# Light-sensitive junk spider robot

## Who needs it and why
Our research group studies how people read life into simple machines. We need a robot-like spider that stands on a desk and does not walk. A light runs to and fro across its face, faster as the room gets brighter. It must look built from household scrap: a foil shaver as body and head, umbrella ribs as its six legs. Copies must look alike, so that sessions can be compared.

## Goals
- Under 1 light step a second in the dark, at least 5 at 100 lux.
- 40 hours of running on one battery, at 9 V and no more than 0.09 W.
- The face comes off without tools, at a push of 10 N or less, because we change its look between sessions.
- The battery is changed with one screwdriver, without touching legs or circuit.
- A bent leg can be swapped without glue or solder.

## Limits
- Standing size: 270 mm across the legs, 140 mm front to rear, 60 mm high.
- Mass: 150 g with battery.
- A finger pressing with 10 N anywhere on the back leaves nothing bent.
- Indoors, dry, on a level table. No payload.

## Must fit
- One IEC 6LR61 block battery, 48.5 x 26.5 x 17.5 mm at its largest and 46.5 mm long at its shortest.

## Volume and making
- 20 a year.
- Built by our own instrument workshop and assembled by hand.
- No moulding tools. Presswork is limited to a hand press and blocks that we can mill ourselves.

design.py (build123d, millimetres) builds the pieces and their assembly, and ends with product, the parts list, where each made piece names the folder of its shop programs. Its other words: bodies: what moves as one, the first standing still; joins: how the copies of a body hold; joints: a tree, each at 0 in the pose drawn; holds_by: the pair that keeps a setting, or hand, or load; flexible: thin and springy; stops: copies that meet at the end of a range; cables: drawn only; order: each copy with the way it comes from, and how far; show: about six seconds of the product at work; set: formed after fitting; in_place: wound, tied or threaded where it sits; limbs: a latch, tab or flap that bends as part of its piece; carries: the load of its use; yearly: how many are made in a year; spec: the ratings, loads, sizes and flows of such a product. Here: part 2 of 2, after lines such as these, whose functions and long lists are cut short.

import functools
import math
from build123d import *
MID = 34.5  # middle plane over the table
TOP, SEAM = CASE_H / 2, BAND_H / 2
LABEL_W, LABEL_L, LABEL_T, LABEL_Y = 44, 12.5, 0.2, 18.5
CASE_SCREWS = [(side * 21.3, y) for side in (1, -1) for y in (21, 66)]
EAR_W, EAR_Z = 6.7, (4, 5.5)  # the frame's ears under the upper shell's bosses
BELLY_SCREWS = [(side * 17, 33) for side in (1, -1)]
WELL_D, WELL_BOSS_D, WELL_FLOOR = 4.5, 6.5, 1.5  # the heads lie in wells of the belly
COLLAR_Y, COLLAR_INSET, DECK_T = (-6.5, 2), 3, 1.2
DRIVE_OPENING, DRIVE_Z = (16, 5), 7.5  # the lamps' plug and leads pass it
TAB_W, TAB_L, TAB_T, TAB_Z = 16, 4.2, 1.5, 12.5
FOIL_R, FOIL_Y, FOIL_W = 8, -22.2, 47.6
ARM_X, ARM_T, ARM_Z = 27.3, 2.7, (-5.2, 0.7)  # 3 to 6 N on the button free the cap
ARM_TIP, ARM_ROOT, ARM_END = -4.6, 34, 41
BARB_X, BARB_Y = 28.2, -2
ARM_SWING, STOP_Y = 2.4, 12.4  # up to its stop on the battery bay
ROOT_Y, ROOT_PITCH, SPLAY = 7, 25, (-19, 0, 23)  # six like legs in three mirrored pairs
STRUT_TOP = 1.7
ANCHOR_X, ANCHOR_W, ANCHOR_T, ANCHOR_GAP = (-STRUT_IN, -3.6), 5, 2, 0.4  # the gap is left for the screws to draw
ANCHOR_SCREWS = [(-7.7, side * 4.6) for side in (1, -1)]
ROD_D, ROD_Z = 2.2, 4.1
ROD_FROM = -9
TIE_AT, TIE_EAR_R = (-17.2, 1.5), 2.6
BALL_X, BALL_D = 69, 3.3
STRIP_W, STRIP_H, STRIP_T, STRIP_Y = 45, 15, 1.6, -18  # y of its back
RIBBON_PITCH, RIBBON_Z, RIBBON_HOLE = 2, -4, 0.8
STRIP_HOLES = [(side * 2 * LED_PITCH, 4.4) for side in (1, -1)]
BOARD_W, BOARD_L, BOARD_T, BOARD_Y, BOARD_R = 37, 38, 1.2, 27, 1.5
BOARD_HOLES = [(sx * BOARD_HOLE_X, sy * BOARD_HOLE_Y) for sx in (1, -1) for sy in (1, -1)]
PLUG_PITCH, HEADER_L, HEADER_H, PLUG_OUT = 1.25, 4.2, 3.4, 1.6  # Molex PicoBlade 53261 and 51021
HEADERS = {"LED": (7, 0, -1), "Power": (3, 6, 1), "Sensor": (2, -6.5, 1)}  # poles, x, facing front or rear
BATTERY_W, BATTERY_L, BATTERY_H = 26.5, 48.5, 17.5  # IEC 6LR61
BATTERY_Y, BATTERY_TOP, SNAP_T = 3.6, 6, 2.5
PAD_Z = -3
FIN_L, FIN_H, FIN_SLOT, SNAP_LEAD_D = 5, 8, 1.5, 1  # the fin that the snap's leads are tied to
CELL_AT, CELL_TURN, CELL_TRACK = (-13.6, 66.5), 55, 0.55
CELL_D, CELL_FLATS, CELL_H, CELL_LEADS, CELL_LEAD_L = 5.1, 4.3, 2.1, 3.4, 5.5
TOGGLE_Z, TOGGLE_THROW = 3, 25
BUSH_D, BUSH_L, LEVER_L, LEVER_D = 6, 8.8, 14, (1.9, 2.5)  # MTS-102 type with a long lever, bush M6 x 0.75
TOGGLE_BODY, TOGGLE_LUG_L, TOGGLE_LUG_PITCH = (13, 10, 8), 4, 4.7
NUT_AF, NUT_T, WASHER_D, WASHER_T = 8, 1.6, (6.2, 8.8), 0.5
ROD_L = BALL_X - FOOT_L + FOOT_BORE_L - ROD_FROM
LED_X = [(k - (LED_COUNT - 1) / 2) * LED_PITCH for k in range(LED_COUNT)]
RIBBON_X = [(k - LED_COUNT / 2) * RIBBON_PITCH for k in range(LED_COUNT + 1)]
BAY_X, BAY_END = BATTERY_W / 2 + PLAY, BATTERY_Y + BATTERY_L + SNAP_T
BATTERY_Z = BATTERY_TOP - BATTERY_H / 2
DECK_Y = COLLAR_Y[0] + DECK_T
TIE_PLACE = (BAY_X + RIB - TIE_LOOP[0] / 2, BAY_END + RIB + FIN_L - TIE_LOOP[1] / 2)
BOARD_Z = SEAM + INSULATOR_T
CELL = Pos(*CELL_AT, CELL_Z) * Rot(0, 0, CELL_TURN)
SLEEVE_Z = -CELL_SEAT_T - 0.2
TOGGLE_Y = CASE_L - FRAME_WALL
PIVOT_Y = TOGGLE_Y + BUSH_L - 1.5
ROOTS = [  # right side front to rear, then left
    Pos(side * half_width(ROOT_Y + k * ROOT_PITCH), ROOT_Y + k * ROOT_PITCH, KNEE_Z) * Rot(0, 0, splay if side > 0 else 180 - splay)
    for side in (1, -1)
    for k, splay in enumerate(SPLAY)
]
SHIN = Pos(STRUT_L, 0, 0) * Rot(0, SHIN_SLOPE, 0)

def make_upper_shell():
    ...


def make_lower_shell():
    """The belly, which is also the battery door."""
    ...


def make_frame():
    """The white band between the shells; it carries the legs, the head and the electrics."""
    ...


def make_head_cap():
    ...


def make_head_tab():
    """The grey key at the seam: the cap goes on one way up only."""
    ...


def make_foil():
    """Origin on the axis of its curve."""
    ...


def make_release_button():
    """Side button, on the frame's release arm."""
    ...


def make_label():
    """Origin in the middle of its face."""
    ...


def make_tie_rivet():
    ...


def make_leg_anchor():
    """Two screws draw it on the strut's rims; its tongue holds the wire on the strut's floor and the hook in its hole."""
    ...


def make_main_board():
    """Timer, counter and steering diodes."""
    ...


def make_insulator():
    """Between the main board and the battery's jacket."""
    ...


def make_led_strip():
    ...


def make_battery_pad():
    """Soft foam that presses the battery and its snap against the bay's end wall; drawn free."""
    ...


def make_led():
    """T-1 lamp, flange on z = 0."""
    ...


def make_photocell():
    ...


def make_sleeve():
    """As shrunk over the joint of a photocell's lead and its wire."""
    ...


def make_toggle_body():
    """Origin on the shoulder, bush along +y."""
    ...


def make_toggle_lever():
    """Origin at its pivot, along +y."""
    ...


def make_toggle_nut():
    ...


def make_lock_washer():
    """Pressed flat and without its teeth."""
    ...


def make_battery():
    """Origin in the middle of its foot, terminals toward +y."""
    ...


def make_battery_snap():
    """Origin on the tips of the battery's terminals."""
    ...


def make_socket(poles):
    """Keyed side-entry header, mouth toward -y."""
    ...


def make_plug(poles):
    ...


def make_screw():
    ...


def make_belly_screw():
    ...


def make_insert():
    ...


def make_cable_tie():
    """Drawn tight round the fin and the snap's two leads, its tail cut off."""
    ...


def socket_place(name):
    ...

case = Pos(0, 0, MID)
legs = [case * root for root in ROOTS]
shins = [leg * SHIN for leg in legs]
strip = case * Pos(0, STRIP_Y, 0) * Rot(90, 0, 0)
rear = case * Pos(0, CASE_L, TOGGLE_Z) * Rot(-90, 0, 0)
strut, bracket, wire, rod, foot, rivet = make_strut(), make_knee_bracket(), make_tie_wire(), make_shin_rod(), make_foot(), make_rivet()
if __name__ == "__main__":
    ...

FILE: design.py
    anchor, led, screw, belly_screw, insert = make_leg_anchor(), make_led(), make_screw(), make_belly_screw(), make_insert()
    tie_rivet, sleeve = make_tie_rivet(), make_sleeve()
    assembly = Compound(children=[
        case * make_frame(),  # Frame-1
        case * make_upper_shell(),  # Upper shell-1
        case * make_lower_shell(),  # Lower shell-1
        case * make_head_cap(),  # Head cap-1
        case * Pos(0, FOIL_Y, 0) * make_foil(),  # Foil-1
        case * Pos(0, 0, TAB_Z) * make_head_tab(),  # Head tab-1
        case * make_release_button(),  # Release button-1
        case * Pos(0, LABEL_Y, TOP) * make_label(),  # Label-1
        *[leg * strut for leg in legs],  # Strut
        *[leg * wire for leg in legs],  # Tie wire
        *[leg * anchor for leg in legs],  # Leg anchor
        *[shin * bracket for shin in shins],  # Knee bracket
        *[shin * Rot(90, 0, 0) * rivet for shin in shins],  # Rivet
        *[shin * Pos(TIE_AT[0], 0, TIE_AT[1]) * Rot(90, 0, 0) * tie_rivet for shin in shins],  # Tie rivet
        *[shin * Pos(ROD_FROM, 0, ROD_Z) * Rot(0, 90, 0) * rod for shin in shins],  # Shin rod
        *[shin * Pos(BALL_X, 0, ROD_Z) * Rot(0, -90, 0) * foot for shin in shins],  # Foot
        case * Pos(0, BOARD_Y, SEAM) * make_insulator(),  # Insulator-1
        case * Pos(0, BOARD_Y, BOARD_Z) * make_main_board(),  # Main board-1
        case * socket_place("LED") * make_socket(HEADERS["LED"][0]),  # LED socket-1
        case * socket_place("LED") * make_plug(HEADERS["LED"][0]),  # LED plug-1
        case * socket_place("Power") * make_socket(HEADERS["Power"][0]),  # Power socket-1
        case * socket_place("Power") * make_plug(HEADERS["Power"][0]),  # Power plug-1
        case * socket_place("Sensor") * make_socket(HEADERS["Sensor"][0]),  # Sensor socket-1
        case * socket_place("Sensor") * make_plug(HEADERS["Sensor"][0]),  # Sensor plug-1
        strip * make_led_strip(),  # LED strip-1
        *[strip * Pos(x, 0, STRIP_T) * led for x in LED_X],  # LED
        case * CELL * make_photocell(),  # Photocell-1
        *[case * CELL * Pos(side * CELL_LEADS / 2, 0, SLEEVE_Z) * sleeve for side in (1, -1)],  # Sleeve
        case * Pos(0, TOGGLE_Y, TOGGLE_Z) * make_toggle_body(),  # Toggle switch-1
        case * Pos(0, PIVOT_Y, TOGGLE_Z) * Rot(0, 0, TOGGLE_THROW / 2) * make_toggle_lever(),  # Toggle lever-1
        rear * make_lock_washer(),  # Lock washer-1
        rear * Pos(0, 0, WASHER_T) * make_toggle_nut(),  # Toggle nut-1
        case * Pos(0, BATTERY_Y, BATTERY_Z) * make_battery(),  # Battery-1
        case * Pos(0, BATTERY_Y + BATTERY_L, BATTERY_Z) * make_battery_snap(),  # Battery snap-1
        case * Pos(0, DECK_Y, PAD_Z) * Rot(-90, 0, 0) * make_battery_pad(),  # Battery pad-1
        case * Pos(*TIE_PLACE) * make_cable_tie(),  # Cable tie-1
        *[case * Pos(x, y, -SEAM) * Rot(180, 0, 0) * insert for x, y in BELLY_SCREWS],  # Insert
        *[case * Pos(x, y, -SEAM - WELL_FLOOR) * Rot(180, 0, 0) * belly_screw for x, y in BELLY_SCREWS],  # Belly screw
        *[case * Pos(x, y, EAR_Z[0]) * Rot(180, 0, 0) * screw for x, y in CASE_SCREWS],  # Screw
        *[case * Pos(x, BOARD_Y + y, BOARD_Z + BOARD_T) * screw for x, y in BOARD_HOLES],  # Screw
        *[strip * Pos(*hole, STRIP_T) * screw for hole in STRIP_HOLES],  # Screw
        *[leg * Pos(x, y, STRUT_TOP + ANCHOR_T) * screw for leg in legs for x, y in ANCHOR_SCREWS],  # Screw
    ])


def spot(x, y, z):
    """A point of the case, over the table."""
    return [round(x, 2), round(y, 2), round(z + MID, 2)]


def way(place, x, y, z):
    """A direction of a placed piece, in the product."""
    return [round(v, 4) for v in (place * Pos(x, y, z)).position - place.position]


def lead(d, colour, *points):
    return {"d": d, "finish": f"{colour} plastic", "through": [["body", spot(*at), list(heading)] for at, heading in points]}


def pole(name, number):
    """Where a lead leaves a plug."""
    poles = HEADERS[name][0]
    return tuple((socket_place(name) * Pos((number - (poles + 1) / 2) * PLUG_PITCH, -HEADER_L / 2 - PLUG_OUT, HEADER_H / 2)).position)


def ribbon_lead(k, colour):
    x, y, z = pole("LED", k + 1)
    return lead(0.8, colour, ((x, y, z), FORE), ((x, 1, z - 0.8), (0, -1, -0.5)), ((x, COLLAR_Y[0], DRIVE_Z - 1), (0, -1, -0.7)), ((RIBBON_X[k], STRIP_Y + 3, RIBBON_Z + 0.3), (0, -1, -0.25)), ((RIBBON_X[k], STRIP_Y, RIBBON_Z), FORE))


def sensor_lead(number, side):
    x, y, z = pole("Sensor", number)
    tip = (CELL * Pos(side * CELL_LEADS / 2, 0, 0.15 - CELL_LEAD_L)).position
    loop = [((tip.X + 1.5, tip.Y - 7.5, 4), DOWN), ((tip.X + 0.7, tip.Y - 3.8, 0), AFT), ((tip.X, tip.Y, 4), UP)]
    return lead(0.8, "yellow", ((x, y, z), AFT), ((x - 1.5, BAY_END - 0.7, z - 0.3), (-0.3, 1, -0.3)), *loop, (tuple(tip), UP))


def snap_lead(colour, side, *onward):
    """From the snap in a loop long enough to take the battery out, then up through the cable tie."""
    x, y, out = BAY_X - SNAP_LEAD_D / 2, TIE_PLACE[1] + side * SNAP_LEAD_D / 2, side * 0.6
    loop = [((out, BAY_END, -6), AFT), ((1 + out, 63, -9.5), (0.2, 1, -0.2)), ((10, 71 - out, -10.5), RIGHT), ((18.5 - out, 64.5, -10), FORE)]
    return lead(SNAP_LEAD_D, colour, *loop, ((x, y, -FIN_H / 2), UP), ((x, y, FIN_H / 2), UP), *onward)


def leg_steps(k):
    """Leg k is built aside, in the nest of the closing jaws: the bracket goes over blade and eye while it is still an open V.

    The jaws then close it, with the ball in its seat, and the rivets are rolled over. The leg is clamped in the frame, and can be changed.
    """
    shin = ROOTS[k - 1] * SHIN
    return [
        {"group": f"leg {k}", "steps": [
            {"put": [f"Strut-{k}"]},
            {"put": [f"Tie wire-{k}"], "from": list(UP), "travel": 15},
            {"group": f"shin {k}", "steps": [
                {"put": [f"Knee bracket-{k}"]},
                {"put": [f"Shin rod-{k}"], "from": way(shin, 1, 0, 0), "travel": 25},
                {"put": [f"Foot-{k}"], "from": way(shin, 1, 0, 0), "travel": 12},
            ]},
            {"put": [f"@shin {k}"], "from": way(shin, 0, 0, 1), "travel": 20},
            {"put": [f"Rivet-{k}", f"Tie rivet-{k}"], "from": way(shin, 0, 1, 0), "travel": 8},
        ]},
        {"put": [f"@leg {k}"], "from": list(UP), "travel": 20},
        {"put": [f"Leg anchor-{k}"], "from": list(UP), "travel": 15},
        {"put": [f"Screw-{9 + 2 * k}", f"Screw-{10 + 2 * k}"], "from": list(UP), "travel": 15},
    ]


UP, DOWN, FORE, AFT, RIGHT = (0, 0, 1), (0, 0, -1), (0, -1, 0), (0, 1, 0), (1, 0, 0)
SIX = range(1, 7)
BACK_LOAD = 10  # a finger on the back, eight times the robot's weight
LUG_END = TOGGLE_Y - TOGGLE_BODY[1] - TOGGLE_LUG_L
TOGGLE = "miniature toggle switch MTS-102 type, long lever, latching, 28 V 5 A, bush M6 x 0.75"

product = {
    "name": "Light-sensitive junk spider robot",
    "yearly": 20,
    "pieces": {
        "Frame": {"folder": "frame", "material": "PA12", "finish": "#f4f6f7 plastic"},
        "Upper shell": {"folder": "upper_shell", "material": "PA12", "finish": "#e4e8de paint"},
        "Lower shell": {"folder": "lower_shell", "material": "PA12", "finish": "#e4e8de paint"},
        "Head cap": {"folder": "head_cap", "material": "PA12", "finish": "#f4f8fc paint"},
        "Release button": {"folder": "release_button", "material": "PA12", "finish": "#f4f6f7 plastic"},
        "Head tab": {"folder": "head_tab", "material": "aluminium 5052-H32", "finish": "aluminium"},
        "Foil": {"folder": "foil", "material": "stainless spring steel 301", "finish": "stainless steel", "flexible": True},
        "Label": {"folder": "label", "material": "aluminium 1050-H14", "finish": "#23282a paint"},
        "Strut": {"folder": "strut", "material": "aluminium 5052-H32", "finish": "aluminium"},
        "Knee bracket": {"folder": "knee_bracket", "material": "aluminium 5052-H32", "finish": "aluminium", "set": True},
        "Tie wire": {"folder": "tie_wire", "material": "stainless steel 304", "finish": "stainless steel"},
        "Leg anchor": {"folder": "leg_anchor", "material": "PA12", "finish": "#f4f6f7 plastic"},
        "Foot": {"folder": "foot", "material": "brass C360", "finish": "nickel"},
        "Main board": {"folder": "main_board", "material": "FR4", "finish": "green"},
        "LED strip": {"folder": "led_strip", "material": "FR4", "finish": "black"},
        "Insulator": {"folder": "insulator", "material": "PET", "finish": "clear"},
        "Battery pad": {"folder": "battery_pad", "material": "foam", "finish": "black rubber"},
        "Shin rod": {"bought": f"pultruded glass-fibre rod {ROD_D} x {ROD_L:g}, white, 40 GPa, 700 MPa", "material": "glass fibre", "finish": "#e6e8dc plastic", "grams": 0.53},
        "Rivet": {"bought": "hollow rivet DIN 7340 A 1.5 x 0.2 x 5", "material": "brass C260", "finish": "brass", "set": True},
        "Tie rivet": {"bought": "hollow rivet DIN 7340 A 1.5 x 0.2 x 4", "material": "brass C260", "finish": "brass", "set": True},
        "Sleeve": {"bought": "heat-shrink tube 3:1 with adhesive, 1.5 x 6", "material": "polyolefin", "finish": "black plastic", "grams": 0.01},
        "LED": {"bought": "LED 3", "finish": "#ffa010 clear"},
        "Photocell": {"bought": "CdS photocell GL5539, 50 to 140 kOhm at 10 lux", "material": "ceramic", "finish": "#b98c84 paint", "grams": 0.2},
        "Toggle switch": {"bought": TOGGLE, "finish": "nickel", "grams": 3.5, "threads": [{"male": True, "d": BUSH_D, "pitch": 0.75, "from": [0, 0, 0], "to": [0, BUSH_L, 0]}]},
        "Toggle lever": {"bought": TOGGLE, "finish": "blackened steel", "grams": 0.6},
        "Toggle nut": {"bought": "panel nut M6 x 0.75, 8 across flats", "material": "brass", "finish": "nickel", "threads": [{"male": False, "d": BUSH_D, "pitch": 0.75, "from": [0, 0, 0], "to": [0, 0, NUT_T]}]},
        "Lock washer": {"bought": "toothed lock washer 6.2 x 8.8 x 0.5", "material": "spring steel", "finish": "nickel"},
        "Battery": {"bought": "alkaline battery 6LR61, 9 V 0.55 Ah", "finish": "#2b2b30 paint", "grams": 46},
        "Battery snap": {"bought": "9 V snap connector with leads", "finish": "black plastic", "grams": 1.5},
        **{f"{name} socket": {"bought": f"header Molex PicoBlade 53261, {poles} poles, 1 A", "finish": "#e8e0c8 plastic", "grams": 0.2} for name, (poles, *_) in HEADERS.items()},
        **{f"{name} plug": {"bought": f"keyed plug Molex PicoBlade 51021, {poles} poles, 1 A", "finish": "white plastic", "grams": 0.1} for name, (poles, *_) in HEADERS.items()},
        "Cable tie": {"bought": "cable tie 2.5 x 100", "material": "PA6", "finish": "white plastic", "grams": 0.1},
        "Screw": {"bought": "TAPPING 2.2x8", "finish": "blackened steel"},
        "Belly screw": {"bought": "ISO7045 M2x5"},
        "Insert": {"bought": "INSERT M2x4"},
    },
    "bodies": {"body": [], "lever": ["Toggle lever-1"]},
    "joins": [
        *[[f"Leg anchor-{k}", f"{piece}-{k}", "clamp"] for k in SIX for piece in ("Strut", "Tie wire")],
        *[[f"Knee bracket-{k}", f"Shin rod-{k}", "crimp"] for k in SIX],
        *[[f"Foot-{k}", f"Shin rod-{k}", "glue"] for k in SIX],
        *[[f"{rivet}-{k}", f"Knee bracket-{k}", "stake"] for k in SIX for rivet in ("Rivet", "Tie rivet")],
        *[[f"LED-{k}", "LED strip-1", "solder"] for k in SIX],
        *[[f"{name} socket-1", "Main board-1", "solder"] for name in HEADERS],
        *[[f"{name} plug-1", f"{name} socket-1", "press"] for name in HEADERS],  # spring contacts and a friction lock, parted by hand
        ["Battery snap-1", "Battery-1", "press"],  # sprung press studs, parted by hand
        *[[f"Insert-{k}", "Frame-1", "press"] for k in (1, 2)],  # knurled, and melted in
        ["Cable tie-1", "Frame-1", "tie"],
        ["Head tab-1", "Frame-1", "glue"],
        ["Label-1", "Upper shell-1", "glue"],
        ["Release button-1", "Frame-1", "glue"],
        ["Photocell-1", "Frame-1", "glue"],
        *[[f"Sleeve-{k}", "Photocell-1", "glue"] for k in (1, 2)],
        ["Battery pad-1", "Frame-1", "glue"],
        ["Foil-1", "Head cap-1", "snap"],
        ["Head cap-1", "Frame-1", "snap"],  # two square hooks; with the button pressed, the cap swings off the left one
    ],
    # No axis is powered. Each knee has its two pivots, with 0.1 of play, but strut, bracket and wire are a locked triangle.
    "joints": [
        {"name": "toggle", "type": "hinge", "on": "body", "moves": "lever", "at": spot(0, PIVOT_Y, TOGGLE_Z), "axis": [0, 0, 1], "range": [-TOGGLE_THROW, 0], "holds_by": ["Toggle lever-1", "Toggle switch-1"]},
    ],
    # The arm bends along its length, so that its barb goes further than on this hinge
    "limbs": [
        {"name": "head release", "of": "Frame-1", "with": ["Release button-1"], "box": [[ARM_X - ARM_T - 0.1, ARM_TIP - 0.3, ARM_Z[0] - 0.1], [BARB_X + 0.1, ARM_ROOT, ARM_Z[1] + 0.1]],
         "at": [ARM_X - ARM_T / 2, ARM_ROOT, sum(ARM_Z) / 2], "axis": [0, 0, -1], "range": [0, ARM_SWING]},
    ],
    "stops": [{"joint": "head release", "at": ARM_SWING, "between": ["head release", "Frame-1"]}],
    "carries": [{"on": ["Upper shell-1"], "newtons": BACK_LOAD}],
    # One rail: 9 V from the battery, about 8 mA with one LED lit, none when off. The toggle in the plus lead is the only stop.
    #   battery plus - red lead - toggle - red lead - power plug 3 - 100 mA fuse - diode; battery minus - black lead - power plug 1
    #   4017 - steering diodes - LED plug 1 to 6 - six leads - LEDs - shared resistor - seventh lead - LED plug 7
    "cables": [
        snap_lead("red", 1, ((9, LUG_END, 8.3), (-1, 0.25, 0)), ((TOGGLE_LUG_PITCH, LUG_END + 1, TOGGLE_Z + 1), DOWN)),
        lead(1, "red", ((0, LUG_END + 1, TOGGLE_Z + 1), UP), ((2, LUG_END - 4.5, 10.3), (0.4, -1, 0.1)), (pole("Power", 3), FORE)),
        snap_lead("black", -1, ((10.5, BAY_END, 10.3), (-0.5, -1, 0.25)), (pole("Power", 1), FORE)),
        sensor_lead(1, 1),
        sensor_lead(2, -1),
        *[ribbon_lead(k, colour) for k, colour in enumerate(("brown", "red", "orange", "yellow", "green", "blue", "black"))],
    ],
    "order": [
        {"put": ["Frame-1"]},
        {"put": ["Insert-1", "Insert-2"], "from": list(DOWN), "travel": 10},
        {"put": ["Battery pad-1"], "path": [[0, 6, 0], [0, 0, -20]]},
        {"put": ["Release button-1"], "from": list(RIGHT), "travel": 10},
        {"put": ["Head tab-1"], "from": list(UP), "travel": 10},
        # Strip: nothing is soldered in the case.
        {"group": "lamps", "steps": [{"put": ["LED strip-1"]}, {"put": [f"LED-{k}" for k in SIX], "from": list(FORE), "travel": 8}]},
        {"put": ["@lamps"], "from": list(FORE), "travel": 15},
        {"put": ["Screw-9", "Screw-10"], "from": list(FORE), "travel": 15},
        {"put": ["Insulator-1"], "from": list(UP), "travel": 15},
        {"group": "circuit", "steps": [{"put": ["Main board-1"]}, {"put": [f"{name} socket-1" for name in HEADERS], "from": list(UP), "travel": 8}]},
        {"put": ["@circuit"], "from": list(UP), "travel": 15},
        {"put": [f"Screw-{k}" for k in range(5, 9)], "from": list(UP), "travel": 15},
        {"group": "sensor", "steps": [{"put": ["Photocell-1"]}, {"put": ["Sleeve-1", "Sleeve-2"], "from": list(DOWN), "travel": 8}]},
        {"put": ["@sensor"], "path": [way(CELL, 0, -4.5, 0), [0, 0, 12]]},
        {"put": ["Toggle switch-1", "Toggle lever-1"], "path": [[0, -9.5, 0], [2, -12.2, 0], [0, 0, -25]]},
        {"put": ["Lock washer-1"], "path": [[0, 8, 0], [-3, 14, 0]]},
        {"put": ["Toggle nut-1"], "path": [[0, 8, 0], [-3, 14, 0]]},
        *[{"put": [f"{name} plug-1"], "path": [[0, 3.3 * facing, 0], [0, 0, 12]]} for name, (_, _, facing) in HEADERS.items()],
        {"put": ["Cable tie-1"], "in_place": "tied"},
        *[step for k in SIX for step in leg_steps(k)],
        {"group": "back", "steps": [{"put": ["Upper shell-1"]}, {"put": ["Label-1"], "from": list(UP), "travel": 12}]},
        {"put": ["@back"], "from": list(UP), "travel": 25},
        {"put": [f"Screw-{k}" for k in range(1, 5)], "from": list(DOWN), "travel": 25},
        {"group": "supply", "steps": [{"put": ["Battery-1"]}, {"put": ["Battery snap-1"], "from": list(AFT), "travel": 8}]},  # the snap already hangs on its tied leads
        {"put": ["@supply"], "from": list(DOWN), "travel": 25},
        {"put": ["Lower shell-1"], "from": list(DOWN), "travel": 25},
        {"put": ["Belly screw-1", "Belly screw-2"], "from": list(DOWN), "travel": 15},
        {"group": "head", "steps": [{"put": ["Head cap-1"]}, {"put": ["Foil-1"], "from": list(AFT), "travel": 35}]},
        {"put": ["@head"], "from": list(FORE), "travel": 30},
    ],
    "show": [
        {"light": True, "seconds": 1.2},
        {"move": {"toggle": -TOGGLE_THROW}, "seconds": 0.6},
        {"light": False, "seconds": 0.6},
        {"move": {"head release": ARM_SWING}, "seconds": 0.4},
        {"move": {"head release": 0}, "seconds": 0.4},
        {"move": {"toggle": 0}, "seconds": 0.6},
        {"light": True, "seconds": 2.2},
    ],
    "spec": {
        "grams": 125, "volts": 9, "watts": 0.09, "run_hours": 40,
        "loads": [{"on": "Upper shell-1", "newtons": BACK_LOAD, "way": list(DOWN), "at": spot(0, y, TOP)} for y in (ROOT_Y, CELL_AT[1])],
    },
}
